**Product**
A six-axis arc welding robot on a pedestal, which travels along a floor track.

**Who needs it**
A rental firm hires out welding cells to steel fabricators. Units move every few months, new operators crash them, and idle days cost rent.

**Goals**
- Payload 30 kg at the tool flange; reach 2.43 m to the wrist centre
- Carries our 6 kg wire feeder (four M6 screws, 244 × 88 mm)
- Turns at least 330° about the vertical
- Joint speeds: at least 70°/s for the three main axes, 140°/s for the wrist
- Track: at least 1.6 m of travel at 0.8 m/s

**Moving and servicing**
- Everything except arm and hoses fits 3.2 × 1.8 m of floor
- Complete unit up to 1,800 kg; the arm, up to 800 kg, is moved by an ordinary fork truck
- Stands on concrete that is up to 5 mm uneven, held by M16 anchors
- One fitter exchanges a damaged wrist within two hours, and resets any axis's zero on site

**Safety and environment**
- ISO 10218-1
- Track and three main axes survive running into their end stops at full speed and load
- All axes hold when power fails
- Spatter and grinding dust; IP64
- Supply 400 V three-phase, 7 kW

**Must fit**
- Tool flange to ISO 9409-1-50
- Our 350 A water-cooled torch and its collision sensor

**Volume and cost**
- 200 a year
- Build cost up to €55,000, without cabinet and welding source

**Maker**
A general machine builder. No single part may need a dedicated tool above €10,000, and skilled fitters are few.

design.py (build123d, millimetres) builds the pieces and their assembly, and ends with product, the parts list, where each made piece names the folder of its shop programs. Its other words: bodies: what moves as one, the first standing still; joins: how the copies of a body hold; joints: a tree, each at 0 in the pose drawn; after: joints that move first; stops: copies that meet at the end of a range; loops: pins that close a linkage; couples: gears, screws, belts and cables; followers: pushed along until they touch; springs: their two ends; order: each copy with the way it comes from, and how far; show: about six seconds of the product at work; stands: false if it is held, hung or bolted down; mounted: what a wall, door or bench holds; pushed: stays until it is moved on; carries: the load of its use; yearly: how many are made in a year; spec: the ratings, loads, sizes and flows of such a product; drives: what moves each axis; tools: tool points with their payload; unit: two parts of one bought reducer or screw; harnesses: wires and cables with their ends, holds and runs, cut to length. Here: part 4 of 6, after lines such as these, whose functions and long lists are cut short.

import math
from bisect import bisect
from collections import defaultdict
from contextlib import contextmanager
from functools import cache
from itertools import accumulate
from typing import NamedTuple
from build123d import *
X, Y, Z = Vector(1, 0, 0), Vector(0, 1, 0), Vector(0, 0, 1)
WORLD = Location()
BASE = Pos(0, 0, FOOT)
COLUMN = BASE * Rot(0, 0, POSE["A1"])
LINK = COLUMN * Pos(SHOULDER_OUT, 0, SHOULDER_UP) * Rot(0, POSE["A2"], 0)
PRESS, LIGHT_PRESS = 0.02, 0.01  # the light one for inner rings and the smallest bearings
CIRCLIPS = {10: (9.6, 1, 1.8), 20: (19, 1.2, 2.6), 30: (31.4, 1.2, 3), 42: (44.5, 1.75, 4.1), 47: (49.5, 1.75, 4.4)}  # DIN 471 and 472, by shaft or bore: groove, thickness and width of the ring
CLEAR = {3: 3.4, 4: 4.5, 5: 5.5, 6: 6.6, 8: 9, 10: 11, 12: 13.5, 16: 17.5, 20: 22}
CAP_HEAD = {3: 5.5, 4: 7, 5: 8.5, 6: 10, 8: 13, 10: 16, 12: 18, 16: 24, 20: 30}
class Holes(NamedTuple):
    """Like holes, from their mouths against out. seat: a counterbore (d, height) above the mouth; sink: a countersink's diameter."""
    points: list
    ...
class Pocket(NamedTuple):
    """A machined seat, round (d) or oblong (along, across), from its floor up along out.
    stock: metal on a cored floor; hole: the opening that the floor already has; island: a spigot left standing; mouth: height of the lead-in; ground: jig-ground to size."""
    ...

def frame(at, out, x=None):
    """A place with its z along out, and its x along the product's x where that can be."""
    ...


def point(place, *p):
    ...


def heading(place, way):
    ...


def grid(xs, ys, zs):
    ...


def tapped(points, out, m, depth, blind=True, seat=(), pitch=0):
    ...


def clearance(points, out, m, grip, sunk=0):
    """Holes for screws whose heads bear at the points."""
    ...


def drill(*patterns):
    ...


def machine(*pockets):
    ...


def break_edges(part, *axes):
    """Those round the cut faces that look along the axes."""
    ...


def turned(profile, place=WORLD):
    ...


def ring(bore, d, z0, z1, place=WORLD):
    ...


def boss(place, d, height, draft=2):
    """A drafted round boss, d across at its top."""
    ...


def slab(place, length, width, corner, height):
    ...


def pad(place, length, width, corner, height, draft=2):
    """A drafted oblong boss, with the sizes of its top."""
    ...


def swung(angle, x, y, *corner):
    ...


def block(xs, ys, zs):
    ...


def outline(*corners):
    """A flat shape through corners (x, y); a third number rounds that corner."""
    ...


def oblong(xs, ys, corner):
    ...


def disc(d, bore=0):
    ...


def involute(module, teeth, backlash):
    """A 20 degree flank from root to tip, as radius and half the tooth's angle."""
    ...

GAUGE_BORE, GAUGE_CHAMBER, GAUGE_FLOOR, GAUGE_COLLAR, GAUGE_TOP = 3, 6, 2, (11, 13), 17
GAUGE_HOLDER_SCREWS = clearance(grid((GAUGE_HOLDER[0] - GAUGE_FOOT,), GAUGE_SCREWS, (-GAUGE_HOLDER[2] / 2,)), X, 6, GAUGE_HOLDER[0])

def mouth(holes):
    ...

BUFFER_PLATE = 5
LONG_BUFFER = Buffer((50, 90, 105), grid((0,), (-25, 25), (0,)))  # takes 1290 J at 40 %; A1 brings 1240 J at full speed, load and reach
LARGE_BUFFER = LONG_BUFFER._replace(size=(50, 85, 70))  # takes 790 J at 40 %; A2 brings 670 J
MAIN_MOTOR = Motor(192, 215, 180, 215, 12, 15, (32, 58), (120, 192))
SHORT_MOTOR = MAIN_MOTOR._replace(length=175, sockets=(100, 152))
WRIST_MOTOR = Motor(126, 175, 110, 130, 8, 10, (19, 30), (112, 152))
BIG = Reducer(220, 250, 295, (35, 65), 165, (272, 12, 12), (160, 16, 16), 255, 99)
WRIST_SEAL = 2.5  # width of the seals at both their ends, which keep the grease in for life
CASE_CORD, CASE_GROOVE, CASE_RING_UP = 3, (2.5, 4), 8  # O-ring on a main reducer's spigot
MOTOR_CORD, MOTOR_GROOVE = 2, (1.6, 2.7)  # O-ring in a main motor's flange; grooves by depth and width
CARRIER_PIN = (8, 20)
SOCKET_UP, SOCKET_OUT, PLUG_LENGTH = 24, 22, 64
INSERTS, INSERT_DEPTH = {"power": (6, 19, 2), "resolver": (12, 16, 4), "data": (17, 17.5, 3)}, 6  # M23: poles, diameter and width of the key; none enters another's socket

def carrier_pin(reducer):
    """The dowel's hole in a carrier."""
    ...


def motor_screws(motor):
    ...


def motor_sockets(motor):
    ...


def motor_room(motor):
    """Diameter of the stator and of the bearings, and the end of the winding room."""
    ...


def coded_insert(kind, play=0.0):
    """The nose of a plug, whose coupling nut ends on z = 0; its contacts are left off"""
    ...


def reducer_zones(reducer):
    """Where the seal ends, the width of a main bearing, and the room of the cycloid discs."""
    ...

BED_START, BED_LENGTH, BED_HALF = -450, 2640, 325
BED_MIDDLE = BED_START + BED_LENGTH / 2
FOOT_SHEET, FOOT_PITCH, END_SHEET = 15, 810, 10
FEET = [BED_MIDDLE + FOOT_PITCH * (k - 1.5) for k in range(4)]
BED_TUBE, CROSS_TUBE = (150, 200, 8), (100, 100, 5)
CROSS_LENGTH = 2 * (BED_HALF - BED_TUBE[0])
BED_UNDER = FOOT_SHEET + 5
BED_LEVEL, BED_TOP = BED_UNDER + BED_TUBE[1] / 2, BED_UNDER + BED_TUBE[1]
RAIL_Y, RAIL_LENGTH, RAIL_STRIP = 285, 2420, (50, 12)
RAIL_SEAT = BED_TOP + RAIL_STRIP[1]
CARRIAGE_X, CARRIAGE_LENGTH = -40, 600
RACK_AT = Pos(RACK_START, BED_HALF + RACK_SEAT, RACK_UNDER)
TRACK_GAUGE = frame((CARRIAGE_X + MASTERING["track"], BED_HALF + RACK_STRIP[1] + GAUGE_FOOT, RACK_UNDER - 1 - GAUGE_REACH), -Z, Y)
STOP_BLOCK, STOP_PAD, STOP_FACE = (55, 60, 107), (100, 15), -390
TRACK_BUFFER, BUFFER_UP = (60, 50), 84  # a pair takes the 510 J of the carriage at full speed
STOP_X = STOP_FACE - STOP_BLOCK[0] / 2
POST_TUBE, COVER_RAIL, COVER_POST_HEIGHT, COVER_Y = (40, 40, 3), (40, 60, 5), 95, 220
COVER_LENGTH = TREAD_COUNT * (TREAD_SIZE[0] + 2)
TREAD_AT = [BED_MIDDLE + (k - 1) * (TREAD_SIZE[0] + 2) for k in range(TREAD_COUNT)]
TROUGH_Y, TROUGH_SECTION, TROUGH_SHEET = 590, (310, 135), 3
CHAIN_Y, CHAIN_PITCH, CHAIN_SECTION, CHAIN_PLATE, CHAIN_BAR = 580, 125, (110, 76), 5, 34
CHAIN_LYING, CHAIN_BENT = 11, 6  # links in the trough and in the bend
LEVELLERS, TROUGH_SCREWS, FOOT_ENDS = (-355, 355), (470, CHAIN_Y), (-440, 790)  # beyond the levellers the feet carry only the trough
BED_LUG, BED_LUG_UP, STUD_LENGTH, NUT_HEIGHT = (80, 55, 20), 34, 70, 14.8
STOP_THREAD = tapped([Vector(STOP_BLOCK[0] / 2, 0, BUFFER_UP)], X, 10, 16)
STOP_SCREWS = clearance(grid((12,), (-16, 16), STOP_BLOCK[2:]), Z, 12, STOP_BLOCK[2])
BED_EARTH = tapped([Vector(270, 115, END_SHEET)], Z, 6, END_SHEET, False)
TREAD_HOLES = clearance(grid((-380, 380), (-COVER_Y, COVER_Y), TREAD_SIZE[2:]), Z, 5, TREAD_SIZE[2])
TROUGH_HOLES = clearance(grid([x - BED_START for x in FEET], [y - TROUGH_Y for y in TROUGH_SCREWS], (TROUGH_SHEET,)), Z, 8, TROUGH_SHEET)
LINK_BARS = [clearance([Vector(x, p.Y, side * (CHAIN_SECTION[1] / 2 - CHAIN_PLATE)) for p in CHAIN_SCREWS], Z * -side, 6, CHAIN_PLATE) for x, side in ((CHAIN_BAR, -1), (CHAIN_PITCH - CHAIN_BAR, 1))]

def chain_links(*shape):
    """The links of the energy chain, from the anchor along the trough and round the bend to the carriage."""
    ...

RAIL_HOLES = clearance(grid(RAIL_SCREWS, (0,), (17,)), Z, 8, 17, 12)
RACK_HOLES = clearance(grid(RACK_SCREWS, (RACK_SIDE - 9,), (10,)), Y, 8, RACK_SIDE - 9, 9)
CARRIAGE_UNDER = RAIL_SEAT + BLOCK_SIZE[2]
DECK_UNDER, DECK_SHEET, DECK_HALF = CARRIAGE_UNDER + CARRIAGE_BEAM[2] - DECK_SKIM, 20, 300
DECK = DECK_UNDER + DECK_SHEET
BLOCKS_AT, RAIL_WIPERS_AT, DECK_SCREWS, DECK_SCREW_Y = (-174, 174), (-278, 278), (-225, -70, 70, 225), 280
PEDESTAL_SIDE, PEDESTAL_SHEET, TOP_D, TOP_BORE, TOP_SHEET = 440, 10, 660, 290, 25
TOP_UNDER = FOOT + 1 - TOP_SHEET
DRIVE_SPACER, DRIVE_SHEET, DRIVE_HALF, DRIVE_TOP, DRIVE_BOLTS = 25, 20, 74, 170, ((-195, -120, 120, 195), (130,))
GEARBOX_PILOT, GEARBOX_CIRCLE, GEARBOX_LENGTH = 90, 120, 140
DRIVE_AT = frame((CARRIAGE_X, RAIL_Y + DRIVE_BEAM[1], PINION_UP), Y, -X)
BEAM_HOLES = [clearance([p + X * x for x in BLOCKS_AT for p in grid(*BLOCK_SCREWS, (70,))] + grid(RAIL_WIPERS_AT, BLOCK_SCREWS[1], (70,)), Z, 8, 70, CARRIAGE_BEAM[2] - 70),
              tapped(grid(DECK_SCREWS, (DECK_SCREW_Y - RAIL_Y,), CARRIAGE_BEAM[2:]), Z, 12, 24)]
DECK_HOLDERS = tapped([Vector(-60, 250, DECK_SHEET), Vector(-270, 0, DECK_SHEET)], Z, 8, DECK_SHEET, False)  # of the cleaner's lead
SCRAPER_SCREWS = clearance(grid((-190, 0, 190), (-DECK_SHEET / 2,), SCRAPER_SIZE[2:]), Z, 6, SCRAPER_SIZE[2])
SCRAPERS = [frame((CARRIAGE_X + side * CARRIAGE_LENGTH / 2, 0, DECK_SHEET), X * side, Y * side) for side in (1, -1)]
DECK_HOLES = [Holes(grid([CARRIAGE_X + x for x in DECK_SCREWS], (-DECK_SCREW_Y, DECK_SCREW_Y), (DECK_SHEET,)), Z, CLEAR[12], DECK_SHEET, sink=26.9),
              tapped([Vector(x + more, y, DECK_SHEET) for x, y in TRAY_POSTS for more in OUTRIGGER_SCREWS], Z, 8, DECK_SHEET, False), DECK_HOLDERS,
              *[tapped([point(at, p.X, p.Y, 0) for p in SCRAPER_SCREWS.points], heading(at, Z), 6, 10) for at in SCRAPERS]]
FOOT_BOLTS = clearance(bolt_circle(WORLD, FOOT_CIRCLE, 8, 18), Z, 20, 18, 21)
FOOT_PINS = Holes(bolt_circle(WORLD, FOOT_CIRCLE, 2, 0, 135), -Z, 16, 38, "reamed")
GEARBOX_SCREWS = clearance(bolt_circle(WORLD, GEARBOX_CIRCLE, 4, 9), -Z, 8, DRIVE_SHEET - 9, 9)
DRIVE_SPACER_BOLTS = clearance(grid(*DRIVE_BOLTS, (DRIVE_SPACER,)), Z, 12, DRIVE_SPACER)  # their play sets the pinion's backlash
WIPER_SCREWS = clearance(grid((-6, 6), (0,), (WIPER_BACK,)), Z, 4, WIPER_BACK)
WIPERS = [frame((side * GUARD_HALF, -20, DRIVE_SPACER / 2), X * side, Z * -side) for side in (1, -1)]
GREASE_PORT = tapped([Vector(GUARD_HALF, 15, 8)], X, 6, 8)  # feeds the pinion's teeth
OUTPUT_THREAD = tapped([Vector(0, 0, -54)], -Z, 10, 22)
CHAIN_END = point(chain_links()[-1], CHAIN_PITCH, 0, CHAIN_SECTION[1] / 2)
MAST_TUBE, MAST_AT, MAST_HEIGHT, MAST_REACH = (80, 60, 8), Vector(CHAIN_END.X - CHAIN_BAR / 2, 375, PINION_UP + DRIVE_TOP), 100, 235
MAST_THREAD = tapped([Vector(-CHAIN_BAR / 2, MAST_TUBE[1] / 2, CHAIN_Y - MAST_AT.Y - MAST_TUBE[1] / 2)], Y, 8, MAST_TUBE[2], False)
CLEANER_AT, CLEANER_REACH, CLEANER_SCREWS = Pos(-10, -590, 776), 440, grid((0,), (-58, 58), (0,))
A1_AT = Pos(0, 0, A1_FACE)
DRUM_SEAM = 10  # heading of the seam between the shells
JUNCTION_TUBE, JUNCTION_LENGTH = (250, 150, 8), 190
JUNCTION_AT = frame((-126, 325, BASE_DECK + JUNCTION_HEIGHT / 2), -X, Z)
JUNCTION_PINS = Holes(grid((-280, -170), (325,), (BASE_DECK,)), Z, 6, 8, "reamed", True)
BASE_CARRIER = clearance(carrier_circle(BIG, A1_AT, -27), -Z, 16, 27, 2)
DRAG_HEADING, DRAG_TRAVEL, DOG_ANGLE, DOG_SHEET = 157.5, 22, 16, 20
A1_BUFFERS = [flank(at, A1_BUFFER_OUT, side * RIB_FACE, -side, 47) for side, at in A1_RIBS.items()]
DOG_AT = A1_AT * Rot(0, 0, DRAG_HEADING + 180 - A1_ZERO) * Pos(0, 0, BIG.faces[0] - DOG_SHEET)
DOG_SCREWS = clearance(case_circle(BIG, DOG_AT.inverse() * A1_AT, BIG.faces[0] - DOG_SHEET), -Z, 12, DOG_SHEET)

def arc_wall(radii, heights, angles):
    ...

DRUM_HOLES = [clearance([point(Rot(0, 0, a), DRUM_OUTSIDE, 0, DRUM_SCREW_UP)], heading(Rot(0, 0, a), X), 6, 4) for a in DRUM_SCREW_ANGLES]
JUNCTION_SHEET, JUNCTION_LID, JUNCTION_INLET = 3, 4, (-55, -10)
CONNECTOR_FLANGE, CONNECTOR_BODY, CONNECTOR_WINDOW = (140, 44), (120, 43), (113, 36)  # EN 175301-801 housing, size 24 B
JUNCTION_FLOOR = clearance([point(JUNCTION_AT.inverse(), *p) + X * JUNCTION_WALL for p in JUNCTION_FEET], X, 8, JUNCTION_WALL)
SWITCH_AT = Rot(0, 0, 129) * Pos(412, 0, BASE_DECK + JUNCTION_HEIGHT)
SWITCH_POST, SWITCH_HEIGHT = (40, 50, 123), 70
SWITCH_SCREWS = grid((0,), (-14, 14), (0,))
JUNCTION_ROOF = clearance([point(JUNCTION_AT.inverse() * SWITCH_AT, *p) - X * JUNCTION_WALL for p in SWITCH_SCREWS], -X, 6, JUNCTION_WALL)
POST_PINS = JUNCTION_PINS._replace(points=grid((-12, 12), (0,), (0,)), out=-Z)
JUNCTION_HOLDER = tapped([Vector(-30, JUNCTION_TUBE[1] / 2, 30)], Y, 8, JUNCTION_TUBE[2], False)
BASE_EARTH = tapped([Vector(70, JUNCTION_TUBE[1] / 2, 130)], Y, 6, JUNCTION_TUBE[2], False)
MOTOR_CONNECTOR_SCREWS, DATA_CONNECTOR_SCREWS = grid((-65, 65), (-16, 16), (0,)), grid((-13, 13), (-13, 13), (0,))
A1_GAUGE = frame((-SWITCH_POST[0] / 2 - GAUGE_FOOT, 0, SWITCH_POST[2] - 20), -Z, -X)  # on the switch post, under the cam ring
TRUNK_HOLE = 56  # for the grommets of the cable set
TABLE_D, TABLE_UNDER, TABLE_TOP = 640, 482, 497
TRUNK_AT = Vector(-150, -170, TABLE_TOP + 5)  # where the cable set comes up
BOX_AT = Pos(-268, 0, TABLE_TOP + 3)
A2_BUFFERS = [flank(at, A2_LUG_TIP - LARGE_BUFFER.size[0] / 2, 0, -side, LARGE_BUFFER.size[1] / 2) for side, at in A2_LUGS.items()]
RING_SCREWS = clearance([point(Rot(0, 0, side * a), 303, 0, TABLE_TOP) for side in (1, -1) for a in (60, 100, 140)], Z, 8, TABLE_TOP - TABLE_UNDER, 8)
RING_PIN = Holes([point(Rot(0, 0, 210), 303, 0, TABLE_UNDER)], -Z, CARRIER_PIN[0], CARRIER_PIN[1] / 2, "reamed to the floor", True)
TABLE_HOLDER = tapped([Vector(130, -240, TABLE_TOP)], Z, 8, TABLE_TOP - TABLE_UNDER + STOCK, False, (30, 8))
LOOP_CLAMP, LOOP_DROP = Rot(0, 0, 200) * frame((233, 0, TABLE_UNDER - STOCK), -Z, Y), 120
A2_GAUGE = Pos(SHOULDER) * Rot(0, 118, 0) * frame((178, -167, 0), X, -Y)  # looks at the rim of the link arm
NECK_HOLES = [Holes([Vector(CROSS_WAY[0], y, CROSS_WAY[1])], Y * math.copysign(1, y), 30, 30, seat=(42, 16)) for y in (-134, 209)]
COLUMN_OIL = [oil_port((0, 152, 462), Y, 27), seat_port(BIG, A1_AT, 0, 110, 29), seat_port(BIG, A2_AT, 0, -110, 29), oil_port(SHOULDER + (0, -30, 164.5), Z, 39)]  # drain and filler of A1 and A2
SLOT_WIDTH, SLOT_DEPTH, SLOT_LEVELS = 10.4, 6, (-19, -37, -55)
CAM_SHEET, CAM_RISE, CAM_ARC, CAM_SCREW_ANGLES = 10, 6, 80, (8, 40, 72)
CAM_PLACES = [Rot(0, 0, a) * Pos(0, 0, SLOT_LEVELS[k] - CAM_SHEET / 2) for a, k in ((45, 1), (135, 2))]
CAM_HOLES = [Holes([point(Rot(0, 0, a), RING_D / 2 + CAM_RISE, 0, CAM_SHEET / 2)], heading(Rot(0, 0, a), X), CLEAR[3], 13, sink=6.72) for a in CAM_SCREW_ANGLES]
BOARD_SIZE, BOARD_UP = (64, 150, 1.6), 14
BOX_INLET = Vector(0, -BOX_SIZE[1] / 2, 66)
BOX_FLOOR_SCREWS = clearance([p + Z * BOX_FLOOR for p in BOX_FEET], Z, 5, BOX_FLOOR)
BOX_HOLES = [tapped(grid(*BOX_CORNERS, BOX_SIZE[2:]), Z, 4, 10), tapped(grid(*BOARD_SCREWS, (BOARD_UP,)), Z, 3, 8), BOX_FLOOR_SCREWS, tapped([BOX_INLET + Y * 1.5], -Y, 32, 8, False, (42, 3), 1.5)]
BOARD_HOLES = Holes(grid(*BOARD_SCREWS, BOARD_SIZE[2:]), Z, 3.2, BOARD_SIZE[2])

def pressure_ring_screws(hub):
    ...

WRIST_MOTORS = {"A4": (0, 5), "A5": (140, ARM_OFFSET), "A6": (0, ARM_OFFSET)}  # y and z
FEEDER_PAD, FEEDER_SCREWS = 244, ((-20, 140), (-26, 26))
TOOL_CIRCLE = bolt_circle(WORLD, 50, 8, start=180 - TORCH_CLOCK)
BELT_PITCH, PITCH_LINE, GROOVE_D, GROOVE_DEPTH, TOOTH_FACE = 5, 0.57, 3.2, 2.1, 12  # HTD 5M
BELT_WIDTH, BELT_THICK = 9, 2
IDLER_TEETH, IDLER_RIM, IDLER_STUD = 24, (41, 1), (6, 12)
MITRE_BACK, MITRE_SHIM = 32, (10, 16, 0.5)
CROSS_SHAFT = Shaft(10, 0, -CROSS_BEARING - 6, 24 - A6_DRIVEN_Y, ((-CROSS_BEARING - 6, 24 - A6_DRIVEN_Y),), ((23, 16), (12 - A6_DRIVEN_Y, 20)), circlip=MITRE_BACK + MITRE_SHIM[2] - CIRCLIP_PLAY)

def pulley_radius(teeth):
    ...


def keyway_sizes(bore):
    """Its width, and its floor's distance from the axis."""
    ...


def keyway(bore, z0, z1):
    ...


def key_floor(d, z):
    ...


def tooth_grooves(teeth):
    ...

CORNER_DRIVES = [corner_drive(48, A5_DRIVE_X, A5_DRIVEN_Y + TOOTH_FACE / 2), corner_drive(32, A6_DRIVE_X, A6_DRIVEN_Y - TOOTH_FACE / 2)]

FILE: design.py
def make_idler():
    # the pulley is drawn in one with its stud
    (m, length), tread, rim, flange, top = IDLER_STUD, pulley_radius(IDLER_TEETH), IDLER_RIM[0] / 2, IDLER_RIM[1], TOOTH_FACE + 1
    with BuildPart() as idler:
        add(turned([(0, -length), (m / 2, -length, 0.6), (m / 2, 0), (6, 0), (6, 1), (rim, 1), (rim, 1 + flange), (tread, 1 + flange), (tread, top - flange), (rim, top - flange), (rim, top), (0, top)]))
        extrude(Pos(0, 0, 1 + flange) * tooth_grooves(IDLER_TEETH), TOOTH_FACE - 2 * flange, mode=Mode.SUBTRACT)
    return idler.part


def make_motor_belt(teeth):
    span, d = math.dist(WRIST_MOTORS["A5"], WRIST_MOTORS["A6"]), 2 * pulley_radius(teeth)
    with BuildPart() as belt:
        with BuildSketch():
            with Locations((span / 2, 0)):
                SlotCenterToCenter(span, d + 2 * BELT_THICK)
                SlotCenterToCenter(span, d, mode=Mode.SUBTRACT)
                with GridLocations(BELT_PITCH, d - 1, 21, 2):
                    Circle(1.5)
        extrude(amount=BELT_WIDTH / 2, both=True)
    return belt.part


def twisted_strand(start, end, across, hand):
    """A free length of belt that turns a quarter on its way."""
    with BuildPart() as strand:
        for k in range(5):
            with BuildSketch(Plane(frame(start + (end - start) * (k / 4), end - start, across) * Rot(0, 0, math.copysign(90, hand * start.Z) * k / 4))):
                Rectangle(BELT_WIDTH, BELT_THICK)
        loft()
    return strand.part


def make_wrist_belt(which):
    # each strand turns its teeth to the idler, so that the belt is never bent backwards; the teeth are left off
    x, y, high, idler = CORNER_DRIVES[which]
    wide = (-BELT_WIDTH / 2, BELT_WIDTH / 2)
    wrap = arc_wall((high - BELT_THICK / 2, high + BELT_THICK / 2), wide, (-90, 90))
    corner = arc_wall((tread := pulley_radius(IDLER_TEETH), tread + BELT_THICK), wide, (180, 270))
    with BuildPart() as belt:
        add(frame((x, 0, 0), X, Y) * wrap)
        for z in (high, -high):
            add(twisted_strand(Vector(x, 0, z), Vector(x, idler.Y, z), X, 1))
            add(Pos(idler.X, idler.Y, z) * corner)
            add(twisted_strand(Vector(idler.X, y, z), Vector(0, y, z), Z, -1))
        add(frame((0, y, 0), Y) * wrap)
    return belt.part


MITRE_MODULE, MITRE_TEETH, MITRE_TOE = 1.5, 24, 0.72
MITRE_SCREW = tapped([Vector(12, 0, 26.5)], X, 5, 8, False)


def make_mitre_gear():
    """Straight mitre gear, with the apex of its cone at the origin."""
    pitch, slant = MITRE_MODULE * MITRE_TEETH / 2, math.sqrt(0.5)
    flank = [(r * math.cos(half) - pitch / slant, r * math.sin(half)) for r, half in involute(MITRE_MODULE, MITRE_TEETH / slant, 0.1)]
    root = flank[0][0]
    flank = [(root - 0.5, flank[0][1]), *flank[2:]]
    heel = [Vector(pitch + h * slant, side * w, pitch - h * slant) for side in (-1, 1) for h, w in flank[::-side]]
    tooth = Solid.make_loft([Wire.make_polygon([p * share for p in heel]) for share in (0.995, MITRE_TOE)], ruled=True)
    r, z = pitch + root * slant, pitch - root * slant
    with BuildPart() as gear:
        add(turned([(5, z * 0.7), (r * 0.7, z * 0.7), (r * 1.01, z * 1.01), (r * 1.01, 21.5), (12, 21.5), (12, MITRE_BACK, 0.5), (5, MITRE_BACK)]))
        with PolarLocations(0, MITRE_TEETH):
            add(tooth)
        add(keyway(CROSS_SHAFT.d, 0, MITRE_BACK), mode=Mode.SUBTRACT)
        drill(MITRE_SCREW)
    return gear.part


# ---------------------------------------------------------------- welding equipment

SPACER_HEIGHT, FEEDER_SHEET = 50, 8
SPACER_PROFILE = [(4.5, 0), (12.5, 0, 0.5), (12.5, SPACER_HEIGHT, 0.5), (4.5, SPACER_HEIGHT)]
FEEDER_UNDER = FEEDER_PAD + SPACER_HEIGHT + FEEDER_SHEET
FEEDER_FEET = ((-64, 180), (-44, 44))
FEEDER_PLATE_HOLES = [Holes(grid(*FEEDER_SCREWS, (FEEDER_SHEET,)), Z, CLEAR[8], FEEDER_SHEET, sink=17.92), tapped(grid(*FEEDER_FEET, (FEEDER_SHEET,)), Z, 6, FEEDER_SHEET, False)]
FEEDER_HOLES = clearance(grid(*FEEDER_FEET, (8,)), Z, 6, 8)
DOOR_THREADS = tapped(grid((-38, 152), (75,), (70,)), Y, 4, 12, False)
DOOR_SCREWS = clearance([p + Y * 30 for p in DOOR_THREADS.points], Y, 4, 30)
FEEDER_OUTLET, FEEDER_SUPPLY, FEEDER_INLET = Vector(260, 10, 92), Vector(200, -10, 36), Vector(-80, 60, 78)
GUIDE_SEAT = Holes([FEEDER_INLET], -X, 11, 16)
SENSOR_D, SENSOR_LENGTH, SENSOR_STUB = 72, 80, (30, 136)
SENSOR_HOLES = clearance([p + Z * 11 for p in TOOL_CIRCLE[1::2]], Z, 6, 11, SENSOR_LENGTH - 11)
TORCH_OFFSET, TORCH_D, TORCH_BACK = 120, 36, 100
NECK_STRAIGHT, NECK_RADIUS, NECK_ANGLE = 320, 80, 36  # the swan neck bends toward the flange's axis
HOLDER_WIDTH, HOLDER_FROM, HOLDER_THICK, HOLDER_SLIT = 46, 110, 30, 2
HOLDER_SIDE = [(-36, 0), (24, 0), (58, 26, 12), (94, 0), (160, 0), (160, HOLDER_THICK), (94, HOLDER_THICK, 12), (58, 58, 6), (24, HOLDER_THICK, 12), (-36, HOLDER_THICK)]
HOLDER_BORES = [Pocket((x, 0, HOLDER_THICK + 1), -Z, d, HOLDER_THICK + 1, mouth=HOLDER_THICK + 1) for x, d in ((0, SENSOR_STUB[0]), (TORCH_OFFSET, TORCH_D))]
HOLDER_SCREWS = (-26, 149)
HOLDER_HOLES = [clearance(grid(HOLDER_SCREWS, (14,), (HOLDER_THICK / 2,)), Y, 6, 14, 9), tapped(grid(HOLDER_SCREWS, (-HOLDER_WIDTH / 2,), (HOLDER_THICK / 2,)), -Y, 6, HOLDER_WIDTH / 2, False)]


def make_spacer():
    return turned(SPACER_PROFILE)


def feeder_plate_outline():
    return oblong((-185, 195), (-70, 100), 15)


def make_feeder_plate():
    with BuildPart() as feeder_plate:
        extrude(feeder_plate_outline(), FEEDER_SHEET, dir=Z)
        break_edges(feeder_plate, Axis.Z)
        drill(*FEEDER_PLATE_HOLES)
    return feeder_plate.part


def make_feeder_drive():
    with BuildPart() as feeder:
        extrude(oblong((-75, 191), (-60, 90), 8), 8)
        extrude(oblong((-50, 165), (-20, 75), 10), 122)
        add(block((187, 191), (-45, 80), (8, 122)))  # front plate
        add([cap_head(4).moved(frame((x, 90, 4), Y)) for x in (-35, 65, 115)])  # the case's screws
        add(ring(0, 84, 0, 50, frame((30, -20, 62), -Y)))  # feed motor
        for x in (20, 135):
            add(boss(Pos(x, 40, 122), 22, 34))  # pressure knobs
        for at, d, length in ((FEEDER_OUTLET, 44, 100), (FEEDER_SUPPLY, 46, 40)):
            add(ring(0, d, -length, 0, frame(at, X)))
        add(ring(0, 16, 0, 35, frame(FEEDER_INLET, X)))
        drill(FEEDER_HOLES, DOOR_THREADS, GUIDE_SEAT)
    return feeder.part


def make_feeder_door():
    with BuildPart() as door:
        add(slab(frame((57, 75, 70), Y), 222, 108, 8, 30))
        fillet(door.edges().group_by(Axis.Y)[-1], 5)
        add(boss(frame((-33, 105, 37), Y), 12, 6, 10))  # knob
        drill(DOOR_SCREWS)
    return door.part


def make_wire_guide():
    # the cell's wire conduit, which plugs in here, is left out
    with BuildPart() as guide:
        with BuildLine() as way:
            TangentArc(FEEDER_INLET, FEEDER_INLET + (-200, -100, -20), tangent=-X)
        with BuildSketch(Plane(frame(FEEDER_INLET, X))):
            add(disc(16, 5))
        sweep(path=way.line)
        add(turned([(2.5, -10), (9, -10), (9, 18, 1), (6, 18), (6, 50, 1), (2.5, 50)], Location(Plane(way.line @ 1, z_dir=way.line % 1))))  # quick coupling
        add(ring(5, GUIDE_SEAT.d, 0, GUIDE_SEAT.depth - 1, frame(FEEDER_INLET, X)))
    return guide.part


def make_collision_sensor():
    with BuildPart() as sensor:
        add(turned([(0, -5), (15.73, -5, 0.5), (15.73, 0), (48, 0, 1), (48, 8, 1), (SENSOR_D / 2, 8), (SENSOR_D / 2, SENSOR_LENGTH, 3), (18, SENSOR_LENGTH), (18, HOLDER_FROM),
                    (SENSOR_STUB[0] / 2, HOLDER_FROM), (SENSOR_STUB[0] / 2, SENSOR_STUB[1], 1), (0, SENSOR_STUB[1])]))
        drill(SENSOR_HOLES, Holes(TOOL_CIRCLE[:1], -Z, 6.02, 9))
    return sensor.part


def make_torch_holder():
    with BuildPart() as holder:
        with BuildSketch(Plane.XZ):
            add(outline(*HOLDER_SIDE))
        extrude(amount=HOLDER_WIDTH / 2, both=True)
        machine(*HOLDER_BORES)
        for xs in ((-40, 0), (TORCH_OFFSET, 165)):
            add(block(xs, (-HOLDER_SLIT / 2, HOLDER_SLIT / 2), (0, 150)), mode=Mode.SUBTRACT)
        drill(*HOLDER_HOLES)
    return holder.part


def make_torch_body():
    return turned([(0, TORCH_BACK), (21, TORCH_BACK, 3), (21, HOLDER_FROM), (TORCH_D / 2, HOLDER_FROM), (TORCH_D / 2, 185, 2), (0, 185)])


def make_torch_neck():
    centre = Vector(-NECK_RADIUS, 0, NECK_STRAIGHT)
    nozzle = Pos(centre) * Rot(0, -NECK_ANGLE, 0) * Pos(NECK_RADIUS, 0)
    with BuildPart() as neck:
        add(turned([(0, 185), (16, 185), (16, 235, 3), (9, 235), (9, NECK_STRAIGHT), (0, NECK_STRAIGHT)]))
        with BuildSketch(Plane.XY.offset(NECK_STRAIGHT)):
            Circle(9)
        revolve(axis=Axis(centre, -Y), revolution_arc=NECK_ANGLE)
        add(turned([(0, 0), (11.5, 0, 1), (11.5, 55), (8, 80), (6.5, 80), (6.5, 50), (3, 50), (3, 78), (0, 78)], nozzle))  # gas nozzle and contact tip
    return neck.part


CLEANER_HOLES = clearance([p + Z * 10 for p in CLEANER_SCREWS], Z, 8, 10)
CLEANER_TOP, CLEANER_SHELF, CLAMP_TOP = 340, (232, 254), 326
BOTTLE_AT, BOTTLE_TOP = Pos(-33, -155), 200  # anti-spatter fluid
BOWL_SIZE, BOWL_RIM, BOWL_DEPTH = (140, 130), -122, 120


def make_cleaner_frame():
    with BuildPart() as stand:
        extrude(oblong((-92, 92), (-70, 70), 8), 10)
        extrude(oblong((-66, -8), (-20, 44), 4), CLEANER_TOP)
        add(block((-10, 66), (30, 44), (10, CLEANER_TOP)))
        add(block((-10, 66), (-60, 30), CLEANER_SHELF))
        add(turned([(0, 10), (6, 10), (6, 35), (13, 35, 2), (13, 60, 3), (0, 60)], Pos(72, -54)))  # knob of the air regulator
        drill(CLEANER_HOLES)
    return stand.part


def make_cleaner_reamer():
    with BuildPart() as reamer:
        add(turned([(0, 10), (10, 10), (10, 40), (19, 40, 2), (19, 165, 3), (8, 165), (8, CLEANER_SHELF[0]), (0, CLEANER_SHELF[0])], Pos(42, -36)))
    return reamer.part


def make_cleaner_valve():
    with BuildPart() as valve:
        add(block((-8, 20), (-48, 30), (70, CLEANER_SHELF[0])))
        add(block((20, 80), (-10, 30), (170, CLEANER_SHELF[0])))
    return valve.part


def make_cleaner_sprayer():
    with BuildPart() as sprayer:
        add(block((-66, -50), (-165, -20), (BOTTLE_TOP, CLEANER_SHELF[1])))
        add(slab(Pos(-63, -150, 90), 26, 32, 3, 180))
        add(turned([(0, 270), (4, 270), (4, 288), (1.5, 300), (0, 300)], Pos(-68, -155)))  # nozzle
        add(slab(BOTTLE_AT * Pos(-3, 0, BOTTLE_TOP), 34, 24, 3, 15))
    return sprayer.part


def make_cleaner_bottle():
    with BuildPart() as bottle:
        add(turned([(0, 110), (15, 110, 2), (15, 190, 3), (8, 190), (8, BOTTLE_TOP), (0, BOTTLE_TOP)], BOTTLE_AT))
    return bottle.part


def make_cleaner_clamp():
    foot = CLEANER_SHELF[1]
    with BuildPart() as clamp:
        add(block((-66, 84), (-62, -20), (foot, CLAMP_TOP)))
        add(ring(0, 44, 0, 34, frame((-36, -62, (foot + CLAMP_TOP) / 2), -Y)))  # clamp cylinder
        add(block((58, 84), (-86, -60), (foot + 6, CLAMP_TOP - 6)))  # wire cutter
        add([cap_head(6).moved(frame((71, -86, foot + up), -Y)) for up in (18, 36, 54)])
        add(ring(0, 28, foot, CLAMP_TOP, Pos(42, -40)), mode=Mode.SUBTRACT)
        add(block((0, 18), (-62, -40), (foot + 15, CLAMP_TOP)), mode=Mode.SUBTRACT)
    return clamp.part


def pan(wall):
    with BuildPart() as body:
        add(pad(frame(Z * BOWL_RIM, -Z), *(side - 2 * wall for side in BOWL_SIZE), 45 - wall, BOWL_DEPTH - wall, 6))
        fillet(body.edges().group_by(Axis.Z)[0], 36 - wall)
    return body.part


def make_catch_bowl():
    with BuildPart() as bowl:
        add([pan(0), slab(frame(Z * BOWL_RIM, -Z), 190, 176, 40, 2)])
        add(pan(1.5), mode=Mode.SUBTRACT)
        for side in (1, -1):
            add(ring(0, 10, BOWL_RIM - 1, 0, Pos(side * 87, -15)))  # hangers
    return bowl.part


# ---------------------------------------------------------------- standard parts and fittings

BEARINGS = {608: (8, 22, 7), 6900: (10, 22, 6), 6903: (17, 30, 7), 6004: (20, 42, 12), 6005: (25, 47, 12)}
HEX_KEY = {3: 2.5, 4: 3, 5: 4, 6: 5, 8: 6, 10: 8, 12: 10, 16: 14, 20: 17}
SUPPLY_CONDUIT, ARM_CONDUIT, CHAIN_BUNDLE, BASE_BUNDLE, NECK_BUNDLE, RESOLVER_BUNDLE, CLEANER_BUNDLE = 48, 39, 46, 33, 19, 17, 14
LUG, LOCK_WASHER = 1, 0.7
END_WASHERS = {4: (4.3, 12, 1), 10: (11, 34, 3)}  # ISO 7093 and ISO 7094
PLUNGER_STROKE, PLUNGER_PRESSED = 5, 3
PLUNGERS = [frame((-26, 0, TABLE_UNDER + z - SWITCH_AT.position.Z - SWITCH_POST[2]), -X) for z in SLOT_LEVELS[1:]]
SWITCH_HOLES = clearance([p + Z * (SWITCH_HEIGHT - 22) for p in SWITCH_SCREWS], Z, 6, SWITCH_HEIGHT - 22, 22)
MOTOR_CONNECTOR_HOLES, DATA_CONNECTOR_HOLES = (clearance([p + Z * 4 for p in screws], Z, m, 4) for screws, m in ((MOTOR_CONNECTOR_SCREWS, 4), (DATA_CONNECTOR_SCREWS, 3)))
CONNECTOR_HEIGHT, HOOD_GLAND, HOOD_EARS = 28, Vector(0, 50, 40), (-66, 66)
FRAME_EARTH = 47  # X30's leading earth contact, after its 46 pins; it bonds hood and housing
HOOD_THREADS = tapped(grid(HOOD_EARS, (0,), (CONNECTOR_HEIGHT,)), Z, 5, 14, False)
HOOD_SCREWS = clearance(grid(HOOD_EARS, (0,), (8,)), Z, 5, 8)


def socket_screw(profile, across, top, depth):
    with BuildPart() as screw:
        add(turned(profile))
        with BuildSketch(Plane.XY.offset(top)):
            RegularPolygon(across / 2, 6, major_radius=False)
        extrude(amount=-depth, mode=Mode.SUBTRACT)
    return screw.part


@cache
def cap_head(m):
    return socket_screw([(0, 0), (CAP_HEAD[m] / 2, 0), (CAP_HEAD[m] / 2, m, m / 10), (0, m)], HEX_KEY[m], m, 0.55 * m)


def make_cap_screw(m, length):
    return socket_screw([(0, -length), (m / 2, -length, 0.6), (m / 2, 0), (CAP_HEAD[m] / 2, 0), (CAP_HEAD[m] / 2, m, m / 10), (0, m)], HEX_KEY[m], m, 0.55 * m)


def make_button_screw(m, length):
    head, high = {4: 3.8, 5: 4.75, 6: 5.25, 8: 7, 10: 8.75}[m], 0.55 * m
    return socket_screw([(0, -length), (m / 2, -length, 0.5), (m / 2, 0), (head, 0), (head, 0.15 * high), (0.9 * head, 0.4 * high), (0.42 * head, high), (0, high)], 0.6 * m, high, 0.6 * high)


def make_countersunk_screw(m, length):
    return socket_screw([(0, -length), (m / 2, -length, m / 10), (m / 2, -0.62 * m), (1.12 * m, 0), (0, 0)], 0.62 * m, 0, 0.44 * m)


def make_set_screw(m, length):
    return socket_screw([(0, -length), (m / 2, -length, 0.6), (m / 2, 0), (0, 0)], m / 2, 0, 2.3)


def make_dowel(d, length):
    return turned([(0, 0), (d / 2, 0, d / 10), (d / 2, length, d / 10), (0, length)])


def make_sword_pin():
    """It bears only across the line to the round pin."""
    with BuildPart() as pin:
        add([make_dowel(16, 36), make_dowel(16 + 2 * PRESS, 20)])  # its shank is a press fit
        for xs in ((-8, -5), (5, 8)):
            add(block(xs, (-8, 8), (20, 36)), mode=Mode.SUBTRACT)
    return pin.part


def nut(m, across, height):
    with BuildPart() as part:
        with BuildSketch():
            RegularPolygon(across / 2, 6, major_radius=False)
            Circle(m / 2, mode=Mode.SUBTRACT)
        extrude(amount=height)
    return part.part


def make_lock_nut():
    return nut(16, 24, NUT_HEIGHT)


def make_thin_nut():
    return nut(8, 13, 4)


def make_washer():
    return ring(6.4, 12, 0, 1.6)


def make_toothed_lock_washer():
    return ring(6.4, 11, 0, LOCK_WASHER)  # DIN 6797 A, pressed flat and without its teeth


def make_end_washer(m):
    bore, d, thickness = END_WASHERS[m]
    return ring(bore, d, 0, thickness)


def make_inner_ring(number):
    bore, d, width = BEARINGS[number]
    return ring(bore, bore + 0.32 * (d - bore), 0, width)


def make_outer_ring(number):
    bore, d, width = BEARINGS[number]
    return turned([(race := (bore + 0.32 * (d - bore)) / 2 + 0.04, 0), (d / 2, 0, 0.3), (d / 2, width, 0.3), (race, width)])


def make_circlip(d):
    """As it lies in its groove, tapering to half its width at the gap; the lugs are left off"""
    groove, thickness, width = CIRCLIPS[d]
    back = math.copysign(width, d - groove)
    with BuildPart() as clip:
        with BuildSketch():
            for (radius, x), mode in zip(sorted([(groove / 2, 0), (groove / 2 + 0.75 * back, -back / 4)], reverse=True), (Mode.ADD, Mode.SUBTRACT)):
                with Locations((x, 0)):
                    Circle(radius, mode=mode)
            add(outline((0, 0), swung(-15, d, 0), swung(15, d, 0)), mode=Mode.SUBTRACT)
        extrude(amount=thickness)
    return clip.part


def make_gear_shim():
    return ring(*MITRE_SHIM[:2], 0, MITRE_SHIM[2])  # DIN 988


def make_lip_seal(bore, d, width):
    return ring(bore, d + PRESS, 0, width)  # DIN 3760


def make_grease_nipple():
    return turned([(0, -5.5), (3, -5.5, 0.5), (3, 0), (4, 0), (4, 3), (2.2, 4), (2.2, 5), (3.25, 6.5), (2, 9), (0, 9)])  # DIN 71412 A


def make_track_buffer():
    d, length = TRACK_BUFFER
    return turned([(0, -14), (5, -14, 0.8), (5, 0), (d / 2, 0), (d / 2, length, 6), (0, length)])


def make_oil_plug():
    return socket_screw([(0, -10), (8, -10, 1), (8, 0), (0, 0)], 8, 0, 5)  # DIN 906 M16 x 1.5


def make_belt_plug():
    return socket_screw([(0, -10), (16, -10, 1), (16, 0), (20, 0), (20, 4, 1.5), (0, 4)], 8, 4, 5)


def make_grommet(bore, hole=TRUNK_HOLE):
    """Its bead springs out behind a sheet, and is squeezed in a casting's bore."""
    neck, bead = hole / 2, hole / 2 + 1.4  # one for several cables has a sealing lip round each, drawn as one bore
    return turned([(bore / 2, -14, 1), (neck, -14, 1), (neck, -9), (bead, -4.5), (bead, -3.2), (neck, -3.2), (neck, 0), (neck + 4, 0), (neck + 4, 12, 3), (bore / 2, 12, 1)])


def make_box_gland():
    return turned([(RESOLVER_BUNDLE / 2, -8), (16, -8, 1), (16, 0), (20, 0), (20, 8), (18, 8), (18, 22, 3), (RESOLVER_BUNDLE / 2, 22)])


def make_distance_bolt(length):
    with BuildPart() as bolt:
        with BuildSketch():
            RegularPolygon(13 / 2, 6, major_radius=False)
        extrude(amount=length)
        add(turned([(0, -10), (4, -10, 0.6), (4, 0), (0, 0)]))
        drill(tapped([Z * length], Z, 8, 14))
    return bolt.part


def holder_height(bore):
    return bore / 2 + 16


def make_hose_holder(bore):
    """Hinged conduit holder on an M8 stud; the conduit runs along x."""
    middle = frame((0, 0, holder_height(bore)), X)
    with BuildPart() as holder:
        add(turned([(0, -10), (4, -10, 0.6), (4, 0), (12, 0), (12, 14), (0, 14)]))
        add(turned([(bore / 2, -14, 2), (bore / 2 + 8, -14, 1), (bore / 2 + 8, 14, 1), (bore / 2, 14, 2)], middle))
    return holder.part


def make_zone_switch():
    with BuildPart() as switch:
        add(slab(Pos(4, 0), 60, 56, 5, SWITCH_HEIGHT))
        for at in PLUNGERS:
            add(turned([(0, -8 - PLUNGER_STROKE), (6.05, -8 - PLUNGER_STROKE), (6.05, -4), (4.55, -4), (4.55, 0), (0, 0)], at), mode=Mode.SUBTRACT)
        drill(SWITCH_HOLES)
    return switch.part


def make_switch_plunger():
    return turned([(0, -8), (6, -8), (6, -4), (4.5, -4), (4.5, 12 + PLUNGER_PRESSED, 3), (0, 12 + PLUNGER_PRESSED)])


def make_motor_connector():
    with BuildPart() as connector:
        add(slab(WORLD, *CONNECTOR_FLANGE, 4, 4))
        add(slab(WORLD, *CONNECTOR_BODY, 4, CONNECTOR_HEIGHT))
        add(slab(WORLD, 144, 14, 6, CONNECTOR_HEIGHT))
        drill(MOTOR_CONNECTOR_HOLES, HOOD_THREADS)
    return connector.part


def make_connector_insert():
    return slab(WORLD, *(side - 1 for side in CONNECTOR_WINDOW), 3, 24)


def make_connector_hood():
    with BuildPart() as hood:
        add(slab(WORLD, *CONNECTOR_BODY, 6, 76))
        chamfer(hood.edges().group_by(Axis.Z)[-1], 4)
        add(ring(0, 50, -30, 0, frame(HOOD_GLAND, Y)))
        add(slab(WORLD, 144, 14, 6, HOOD_SCREWS.depth))
        drill(HOOD_SCREWS)
    return hood.part


def make_data_connector():
    with BuildPart() as connector:
        add(slab(WORLD, 34, 34, 3, 4))
        add(turned([(0, -14), (10, -14), (10, 0), (13, 0), (13, SOCKET_OUT), (11.5, SOCKET_OUT), (11.5, SOCKET_OUT + 10), (0, SOCKET_OUT + 10)]))
        add(Pos(0, 0, SOCKET_OUT) * coded_insert("data", 0.1), mode=Mode.SUBTRACT)
        drill(DATA_CONNECTOR_HOLES)
    return connector.part


# ---------------------------------------------------------------- where each copy goes, in the order of assembly

PLACES, BODIES, JOINS, ORDER, PLUGS = defaultdict(list), defaultdict(list), [], [], {}
BENCHES = [ORDER]


def place(owner, piece, at):
    PLACES[piece].append(at)
    BODIES[owner].append(name := f"{piece}-{len(PLACES[piece])}")
    return name


def fit(names, way=Z, travel=100, **how):
    BENCHES[-1].append({"put": list(names), **(how or {"from": way, "travel": travel})} if BENCHES[-1] else {"put": list(names)})
    return names


def put(owner, piece, at, way=Z, travel=100, **how):
    """One copy, which comes from way in its own frame."""
    return fit([place(owner, piece, at)], heading(at, way), travel, **how)[0]


def join(how, one, *others):
    JOINS.extend([one, other, how] for other in others)
    return one


def screw(owner, at, holes, length, kind="Cap screw", reach=0):
    """With reach, each screw is brought in from the side, toward the axis."""
    m = max(m for m, d in CLEAR.items() if d <= holes.d)
    screws = [place(owner, f"{kind} M{m}x{length}", at * frame(p, holes.out)) for p in holes.points]
    if not reach:
        return fit(screws, heading(at, holes.out), length + 5)
    return [fit([one], path=[heading(at, holes.out) * (2 * length + 10), heading(at, (p.X, p.Y, 0)).normalized() * reach]) for one, p in zip(screws, holes.points)]


def screw_in(owner, piece, at, holes, along=None):
    """A fitting with a thread of its own."""
    return put(owner, piece, at * frame(holes.points[0], holes.out, along), travel=14)


def set_screw(owner, at, shaft_d, z):
    """It bears on the key, and keeps the hub from sliding."""
    return put(owner, "Set screw M5x6", at * frame((keyway_sizes(shaft_d)[1] - 0.1 + 6, 0, z), X), travel=15)


def lay_key(owner, at, d, seat, *path):
    z, length = seat
    put(owner, f"Key 3x3x{length}", at * key_floor(d, z), path=[heading(at, X) * 12, *path])

def end_screw(owner, at, hole, length):
    """A large washer and its screw, in the end of a shaft."""
    put(owner, f"End washer {hole.d}", at := at * frame(hole.points[0], hole.out), travel=40)
    put(owner, f"Button screw M{hole.d}x{length}", at * Pos(0, 0, END_WASHERS[hole.d][2]), travel=40)


def earth(name, owner, at, length):
    """A screw on a ring lug, whose wire leaves along x; the washer under the lug bites through the paint."""
    put(owner, "Toothed lock washer", at, travel=10)
    at = at * Pos(0, 0, LOCK_WASHER)
    stud = put(owner, f"Earth screw M6x{length}", at * Pos(0, 0, LUG), travel=length + 5)
    PLUGS[name] = {"on": stud, "by": "ring M6", "at": at.position, "out": heading(at, X), "row": heading(at, Z)}


@contextmanager
def bench(name, way=Z, travel=100, **how):
    """What is built aside, and then fitted as one."""
    BENCHES.append([])
    yield
    steps = BENCHES.pop()
    BENCHES[-1].append({"group": name, "steps": steps})
    fit([f"@{name}"], way, travel, **how)


def bearing(number, at, inner_owner, outer_owner, way=Z, travel=30):
    return fit([place(inner_owner, f"Inner ring {number}", at), place(outer_owner, f"Outer ring {number}", at)], heading(at, way), travel)


MOTOR_NAMES = {MAIN_MOTOR: "Main motor", SHORT_MOTOR: "Short motor", WRIST_MOTOR: "Wrist motor"}
MOTOR_PORTS = {"power": ("socket", "Round plug"), "resolver": ("signal socket", "Signal plug")}
MOTORS, REDUCERS = {}, {}


def motor(axis, size, at, owner, rotor_owner, swivel, turn=0):
    """The sockets are swivelled from the motor's x toward its flange."""
    name, end = MOTOR_NAMES[size], motor_room(size)[2]
    parts = [place(owner, f"{name} housing", at), place(rotor_owner, f"{name} rotor", at * Rot(0, 0, turn)), place(owner, f"{name} stator", at), place(owner, f"{name} brake", at),
             place(owner, f"{name} resolver", at * Pos(0, 0, end + 48)), *[place(owner, f"{name} bearing", at * Pos(0, 0, z)) for z in (2, end)],
             *[place(owner, f"{name} {socket}", at * frame(p, Y) * Rot(0, 0, swivel)) for (socket, _), p in zip(MOTOR_PORTS.values(), motor_sockets(size).points)]]
    MOTORS[axis] = [parts[2], parts[1]]
    return fit(parts, heading(at, Z), 300)


def connect(axis, size, at, owner):
    """The screws and the two plugs of the motor that came last."""
    screw(owner, at, motor_screws(size), 30 if size.screw == 12 else 22)
    for kind, (socket, plug) in MOTOR_PORTS.items():
        sockets = PLACES[name := f"{MOTOR_NAMES[size]} {socket}"]
        plug_at = sockets[-1] * frame((SOCKET_OUT, 0, SOCKET_UP), X)
        PLUGS[f"{axis} {kind}"] = {"on": f"{name}-{len(sockets)}", "drawn": put(owner, plug, plug_at, travel=12), "by": f"M23 {INSERTS[kind][0]}", "at": point(plug_at, 0, 0, PLUG_LENGTH),
                                    "out": heading(plug_at, Z), "keyed": "coded insert; axis sleeve"}


def reducer(axis, size, case, carrier, shaft):
    """case, carrier and shaft: the body that each turns with, and its place."""
    name, (case_owner, at) = f"{axis} reducer", case
    seal, wide, (low, high) = reducer_zones(size)
    parts = [place(shaft[0], f"{name} input", shaft[1]), place(carrier[0], f"{name} carrier", carrier[1]), place(case_owner, f"{name} case", at), place(case_owner, f"{name} seal", at),
             *[place(case_owner, f"{name} bearing", at * Pos(0, 0, z)) for z in (seal, size.length - seal - wide)], *[place(carrier[0], f"{name} disc", at * Pos(0, 0, z)) for z in (low, (low + high + 1) / 2)]]
    if size.motor:
        parts.append(place(case_owner, f"{name} ring", at * Pos(0, 0, size.faces[1] + CASE_RING_UP)))
    else:
        parts.append(place(case_owner, f"{name} seal", at * Pos(0, 0, size.length - 2 * seal + WRIST_SEAL)))
    REDUCERS[axis] = parts
    return fit(parts, heading(at, -Z), size.length + 40)


def main_motor(axis, size, at, owner, swivel):
    put(owner, "Motor seal", at * Pos(0, 0, MOTOR_GROOVE[0] / 2))
    motor(axis, size, at, owner, f"{axis} rotor", swivel)
    connect(axis, size, at, owner)


GAUGES = {}


def gauge(axis, owner, at, pin="Gauge pin"):
    with bench(f"{axis} gauge", heading(at, Z), 45):
        cartridge = put(owner, "Gauge cartridge", at)
        spring = put(owner, "Gauge spring", at * Pos(0, 0, GAUGE_FLOOR))
        with bench(f"{axis} gauge pin", heading(at, Z)):
            join("press", put(f"{axis} gauge pin", pin, at), put(f"{axis} gauge pin", "Gauge collar", at, travel=10))
        join("press", put(owner, "Gauge bush", at), cartridge)
        put(owner, "Gauge cap", at, travel=20)
    GAUGES[axis] = owner, at, spring


def held_gauge(axis, owner, at):
    with bench(f"{axis} gauge holder", heading(at, Z), 40):
        put(owner, "Gauge holder", at)
        gauge(axis, owner, at)
    screw(owner, at, GAUGE_HOLDER_SCREWS, 55)


def block_buffer(owner, name, buffer, at, way=Z):
    put(owner, name, at, way, 30)
    fit([place(owner, "Cap screw M6x16", at * Pos(p + Z * BUFFER_PLATE)) for p in buffer.screws], heading(at, Z), buffer.size[2] + 15)


def dowel(owner, at, hole, length, piece, **how):
    """Dowels, pressed to the floor of their holes."""
    for p in hole.points:
        join("press", put(owner, f"Dowel {hole.d}x{length}", at * frame(p - hole.out * hole.depth, hole.out), travel=length, **how), piece)


def carrier_dowel(axis, size, owner):
    dowel(owner, PLACES[f"{axis} reducer carrier"][0], carrier_pin(size), CARRIER_PIN[1], REDUCERS[axis][1])


HOLDS = {}


def hose_holder(name, owner, bore, at):
    holder = put(owner, f"Hose holder {bore}", at, travel=70)
    HOLDS[name] = {"by": holder, "at": point(at, 0, 0, holder_height(bore)), "along": heading(at, X)}


def grommet(name, owner, bore, at, wall):
    HOLDS[name] = {"by": join("press", put(owner, f"Grommet {bore}", at, travel=20), wall), "at": at.position, "along": heading(at, Z)}


def build_track():
    fit([place("bed", "Foot strip", Pos(x, 0)) for x in FEET])
    fit([place("bed", f"Levelling screw M16x{STUD_LENGTH}", Pos(p)) for p in grid(FEET, LEVELLERS, (STUD_LENGTH + 1,))])
    fit([place("bed", "Lock nut", Pos(p)) for p in grid(FEET, LEVELLERS, (BED_LUG_UP - NUT_HEIGHT,))])
    ends = [Pos(BED_MIDDLE, 0) * Rot(0, 0, turn) * Pos(-BED_MIDDLE, 0) for turn in (0, 180)]
    stops = [end * Pos(STOP_X, side * RAIL_Y, BED_TOP + STOP_PAD[1]) for end in ends for side in (-1, 1)]
    with bench("bed"):
        cross = fit([place("bed", "Cross beam", frame((x, -CROSS_LENGTH / 2, BED_LEVEL), Y)) for x in FEET])
        beams = [join("weld", put("bed", name, frame((BED_START, side * (BED_HALF - BED_TUBE[0] / 2), BED_LEVEL), X, Y), X * side), *cross) for name, side in (("Bed beam", -1), ("Rack beam", 1))]
        for end in ends:
            join("weld", put("bed", "End plate", end * frame((BED_START, 0, BED_UNDER), -X, -Y)), *beams)
        join("weld", put("bed", "Rack strip", RACK_AT, Y), beams[1])
        for at in stops:
            join("weld", put("bed", "Stop pad", at * Pos(0, 0, -STOP_PAD[1])), beams[at.position.Y > 0])
        for side, beam in zip((-1, 1), beams):
            join("weld", beam, *fit([place("bed", "Bed lug", frame((x, 0, BED_LUG_UP), Z, X * side)) for x in FEET], Y * side))
            join("weld", put("bed", "Rail strip", Pos(BED_MIDDLE, side * RAIL_Y, BED_TOP)), beam)
            posts = [join("weld", put("bed", "Cover post", Pos(x, side * COVER_Y, BED_TOP)), beam) for x in FEET]
            join("weld", put("bed", "Cover rail", frame((BED_MIDDLE - COVER_LENGTH / 2, side * COVER_Y, BED_TOP + COVER_POST_HEIGHT + COVER_RAIL[1] / 2), X, Y), Y), *posts)
    for side, y in zip((-1, 1), LEVELLERS):
        fit([place("bed", "Lock nut", Pos(x, y, BED_LUG_UP + BED_LUG[2])) for x in FEET], path=[Z * 25, Y * side * 100])
    for side in (-1, 1):
        at = Pos(BED_MIDDLE, side * RAIL_Y, RAIL_SEAT)
        fit([place("bed", "Guide rail", at)])
        screw("bed", at, RAIL_HOLES, 25)
        for x in sorted(BLOCKS_AT + RAIL_WIPERS_AT, reverse=True):
            put("carriage", "Runner block" if x in BLOCKS_AT else "Rail wiper", Pos(CARRIAGE_X + x, side * RAIL_Y, RAIL_SEAT), -X, x + 380)
    for at in stops:
        put("bed", "Stop block", at)
        screw("bed", at, STOP_SCREWS, 120)
        screw_in("bed", "Track buffer", at, STOP_THREAD)
    put("bed", "Rack", RACK_AT, Y)
    screw("bed", RACK_AT, RACK_HOLES, 40)
    held_gauge("track", "bed", TRACK_GAUGE)
    earth("bed earth", "bed", PLACES["End plate"][1] * frame(BED_EARTH.points[0], Z, -Y), 10)
    put("bed", "Chain trough", at := Pos(BED_START, TROUGH_Y, FOOT_SHEET), X, BED_LENGTH)
    anchor = TROUGH_HOLES.points[5]
    screw("bed", at, TROUGH_HOLES._replace(points=[p for p in TROUGH_HOLES.points if p is not anchor]), 16, "Button screw")
    for x in TREAD_AT:
        put("bed", "Tread plate", at := Pos(x, 0, BED_TOP + COVER_POST_HEIGHT + COVER_RAIL[1]))
        screw("bed", at, TREAD_HOLES, 10, "Button screw")


def build_carriage():
    for name, side in (("Carriage beam", -1), ("Drive beam", 1)):
        put("carriage", name, at := frame((CARRIAGE_X, side * RAIL_Y, CARRIAGE_UNDER), Z, X * side), travel=150)
        screw("carriage", at, BEAM_HOLES[0], 80)
    with bench("pedestal"):
        deck = put("carriage", "Carriage deck", Pos(0, 0, DECK_UNDER))
        half = PEDESTAL_SIDE / 2
        walls = [join("weld", put("carriage", "Pedestal wall", Rot(0, 0, 90 * k) * frame((-half, PEDESTAL_SHEET - half, DECK), -Y)), deck) for k in range(4)]
        for k in range(4):
            join("weld", walls[k], walls[k - 1])
        top = join("weld", put("carriage", "Pedestal top", Pos(0, 0, TOP_UNDER)), *walls)
        join("weld", put("carriage", "Cleaner bracket", frame((CLEANER_AT.position.X, -half, CLEANER_AT.position.Z - MAST_TUBE[1] / 2), -Y)), walls[0])
    screw("carriage", Pos(0, 0, DECK_UNDER), DECK_HOLES[0], 40, "Countersunk screw")
    for scraper in SCRAPERS:
        put("carriage", "Deck scraper", at := Pos(0, 0, DECK_UNDER) * scraper, travel=20)
        screw("carriage", at, SCRAPER_SCREWS, 10, "Button screw")
    for name, p, turn in zip(("deck side", "deck end"), DECK_HOLDERS.points, (0, 90)):
        hose_holder(name, "carriage", CLEANER_BUNDLE, Pos(p + Z * DECK_UNDER) * Rot(0, 0, turn))
    join("press", top, *fit([place("carriage", name, BASE * frame(p - Z * 20, Z, p)) for name, p in zip(("Dowel 16x36", "Sword pin"), FOOT_PINS.points)]))


CHAIN_BODIES = ["bed", *[f"chain link {k}" for k in range(2, CHAIN_LYING + CHAIN_BENT + 1)], "carriage"]


def build_track_drive():
    with bench("track drive", path=[Y * 22, Z * 100, Y * 400]):
        spacer = put("carriage", "Drive spacer", DRIVE_AT)
        drive_plate = join("weld", put("carriage", "Drive plate", plate_at := DRIVE_AT * Pos(0, 0, DRIVE_SPACER)), spacer)
        mast = join("weld", put("carriage", "Chain mast", Pos(MAST_AT)), spacer, drive_plate)
        join("weld", put("carriage", "Mast arm", mast_arm := frame((MAST_AT.X, MAST_AT.Y + MAST_TUBE[1] / 2, CHAIN_END.Z - MAST_TUBE[1] / 2), Y, -X)), mast)
        at = plate_at * Pos(0, 0, DRIVE_SHEET)
        REDUCERS["track"] = fit([place("track rotor", "Gearbox input", at), place("track pinion", "Gearbox output", at * Rot(0, 0, -90)), place("carriage", "Gearbox case", at)], Y)
        screw("carriage", plate_at, GEARBOX_SCREWS, 25)
        join("press", put("track pinion", "Track pinion", at * Pos(OUTPUT_THREAD.points[0]) * Rot(0, 0, -90), -Z), REDUCERS["track"][1])
        end_screw("track pinion", at, OUTPUT_THREAD, 20)
        main_motor("track", SHORT_MOTOR, at * Pos(0, 0, GEARBOX_LENGTH), "carriage", 180)
        screw_in("carriage", "Grease nipple", DRIVE_AT, GREASE_PORT)
        for wiper in WIPERS:
            put("carriage", "Rack wiper", DRIVE_AT * wiper, travel=20)
            screw("carriage", DRIVE_AT * wiper, WIPER_SCREWS, 16)
    screw("carriage", DRIVE_AT, DRIVE_SPACER_BOLTS, 45)
    links = chain_links()
    for owner, at in zip(CHAIN_BODIES, links):
        put(owner, "Chain link", at, in_place="opened")  # its side plates are sprung over the pins of the link before
    screw("bed", links[0], LINK_BARS[0], 20, "Button screw")
    screw("carriage", links[-1], LINK_BARS[1], 12, "Button screw")
    hose_holder("chain anchor", "bed", CHAIN_BUNDLE, links[0] * Pos(0, 0, -CHAIN_SECTION[1] / 2))
    hose_holder("mast", "carriage", CHAIN_BUNDLE, mast_arm * frame(MAST_THREAD.points[0], Y))


def drum_shell(name, half):
    at = BASE * Rot(0, 0, DRUM_SEAM + half)
    with bench(name.lower(), heading(at, Y), 300):
        shell = put("carriage", name, at)
        join("weld", put("carriage", "Drum band", at, Y), shell)
    for holes in DRUM_HOLES:
        screw("carriage", at, holes, 16, "Button screw")


def build_column():
    with bench("column and base"):
        column = put("column", "Column", COLUMN)
        for port in COLUMN_OIL:
            screw_in("column", "Oil plug", COLUMN, port)
        reducer("A1", BIG, ("column", at := COLUMN * A1_AT), ("carriage", BASE * A1_AT), ("A1 rotor", at * Rot(0, 0, 90)))
        put("column", "Stop dog", at := COLUMN * DOG_AT, -Z)
        screw("column", at, DOG_SCREWS, 70)
        dowel("column", COLUMN, RING_PIN, CARRIER_PIN[1], column)
        carrier_dowel("A1", BIG, "carriage")
        put("column", "Cam ring", ring_at := COLUMN * Pos(0, 0, TABLE_UNDER), -Z, 200)
        screw("column", COLUMN, RING_SCREWS, 30)
        for cam in CAM_PLACES:
            put("column", "Zone cam", ring_at * cam, heading(Rot(0, 0, CAM_ARC / 2), X), 30)
            for holes in CAM_HOLES:
                screw("column", ring_at * cam, holes, 20, "Countersunk screw")
        with bench("base", -Z):
            put("carriage", "Base frame", BASE)
            for at in A1_BUFFERS:
                block_buffer("carriage", "Long buffer", LONG_BUFFER, BASE * at)
            with bench("drag ring"):
                drag_ring = put("drag ring", "Drag ring", at := BASE * Rot(0, 0, DRAG_HEADING))
                join("weld", put("drag ring", "Drag tooth", at, X), drag_ring)
        screw("carriage", BASE, BASE_CARRIER, 50)
    screw("carriage", BASE, FOOT_BOLTS, 40, reach=300)
    put("column", "Distance bolt", at := COLUMN * LOOP_CLAMP, path=[-Z * 100, heading(at, Y) * 250])
    hose_holder("loop", "column", BASE_BUNDLE, at * Pos(0, 0, LOOP_DROP))
    drum_shell("Rear drum shell", 0)
    with bench("junction box", Y, 200):
        box = put("carriage", "Junction box", box_at := BASE * JUNCTION_AT)
        back = join("weld", put("carriage", "Junction back", box_at * Pos(0, 0, -JUNCTION_SHEET), -Z), box)
        grommet("junction", "carriage", BASE_BUNDLE, box_at * frame((*JUNCTION_INLET, -JUNCTION_SHEET), -Z), back)
        with bench("switch post"):
            dowel("carriage", BASE * SWITCH_AT, POST_PINS, 14, put("carriage", "Switch post", BASE * SWITCH_AT))
        screw("carriage", box_at, JUNCTION_ROOF, 20)
        held_gauge("A1", "carriage", BASE * SWITCH_AT * A1_GAUGE)
    dowel("carriage", BASE, JUNCTION_PINS, 14, "Base frame-1", path=[Z * 30, heading(box_at, Z) * 350])
    screw("carriage", box_at, JUNCTION_FLOOR, 20)
    earth("base earth", "carriage", box_at * frame(BASE_EARTH.points[0] - Y * JUNCTION_TUBE[2], -Y, -Z), 8)
    hose_holder("panel", "carriage", SUPPLY_CONDUIT, box_at * frame(JUNCTION_HOLDER.points[0], Y, Z))
    at = BASE * SWITCH_AT * Pos(0, 0, SWITCH_POST[2])
    fit([place("carriage", "Zone switch", at), *[place(f"plunger {k}", "Switch plunger", at * plunger) for k, plunger in enumerate(PLUNGERS, 1)]], heading(at, X))
    screw("carriage", at, SWITCH_HOLES, 60)
    PLUGS["zone switch"] = {"on": "Zone switch-1", "by": "lead", "at": point(at, 34, 0, 20), "out": heading(at, X)}
    main_motor("A1", MAIN_MOTOR, COLUMN * A1_AT * Pos(0, 0, BIG.motor) * Rot(0, 0, 90), "column", 180)
    grommet("table", "column", BASE_BUNDLE, COLUMN * Pos(TRUNK_AT), column)
    hose_holder("column", "column", ARM_CONDUIT, COLUMN * Pos(TABLE_HOLDER.points[0]) * Rot(0, 0, -10))
    put("column", "Resolver box", at := COLUMN * BOX_AT)
    screw("column", at, BOX_FLOOR_SCREWS, 16)
    put("column", "Resolver board", at * Pos(0, 0, BOARD_UP))
    screw("column", at * Pos(0, 0, BOARD_UP), BOARD_HOLES._replace(d=CLEAR[3]), 8)
    HOLDS["box"] = {"by": screw_in("column", "Box gland", at, BOX_HOLES[3]), "at": point(at, *(BOX_INLET - Y * 6)), "along": heading(at, Y)}
    for at in A2_BUFFERS:
        block_buffer("column", "Large buffer", LARGE_BUFFER, COLUMN * at)
    for name, hole in zip(("neck in", "neck out"), NECK_HOLES):
        grommet(name, "column", NECK_BUNDLE, COLUMN * mouth(hole), column)
    held_gauge("A2", "column", COLUMN * A2_GAUGE)


def clamp_hub(name, hub, length):
    put("link arm", name, at := LINK * frame((hub.x, hub.face - hub.grip, 0), -Y), travel=160)
    screw("link arm", at, pressure_ring_screws(hub), length)
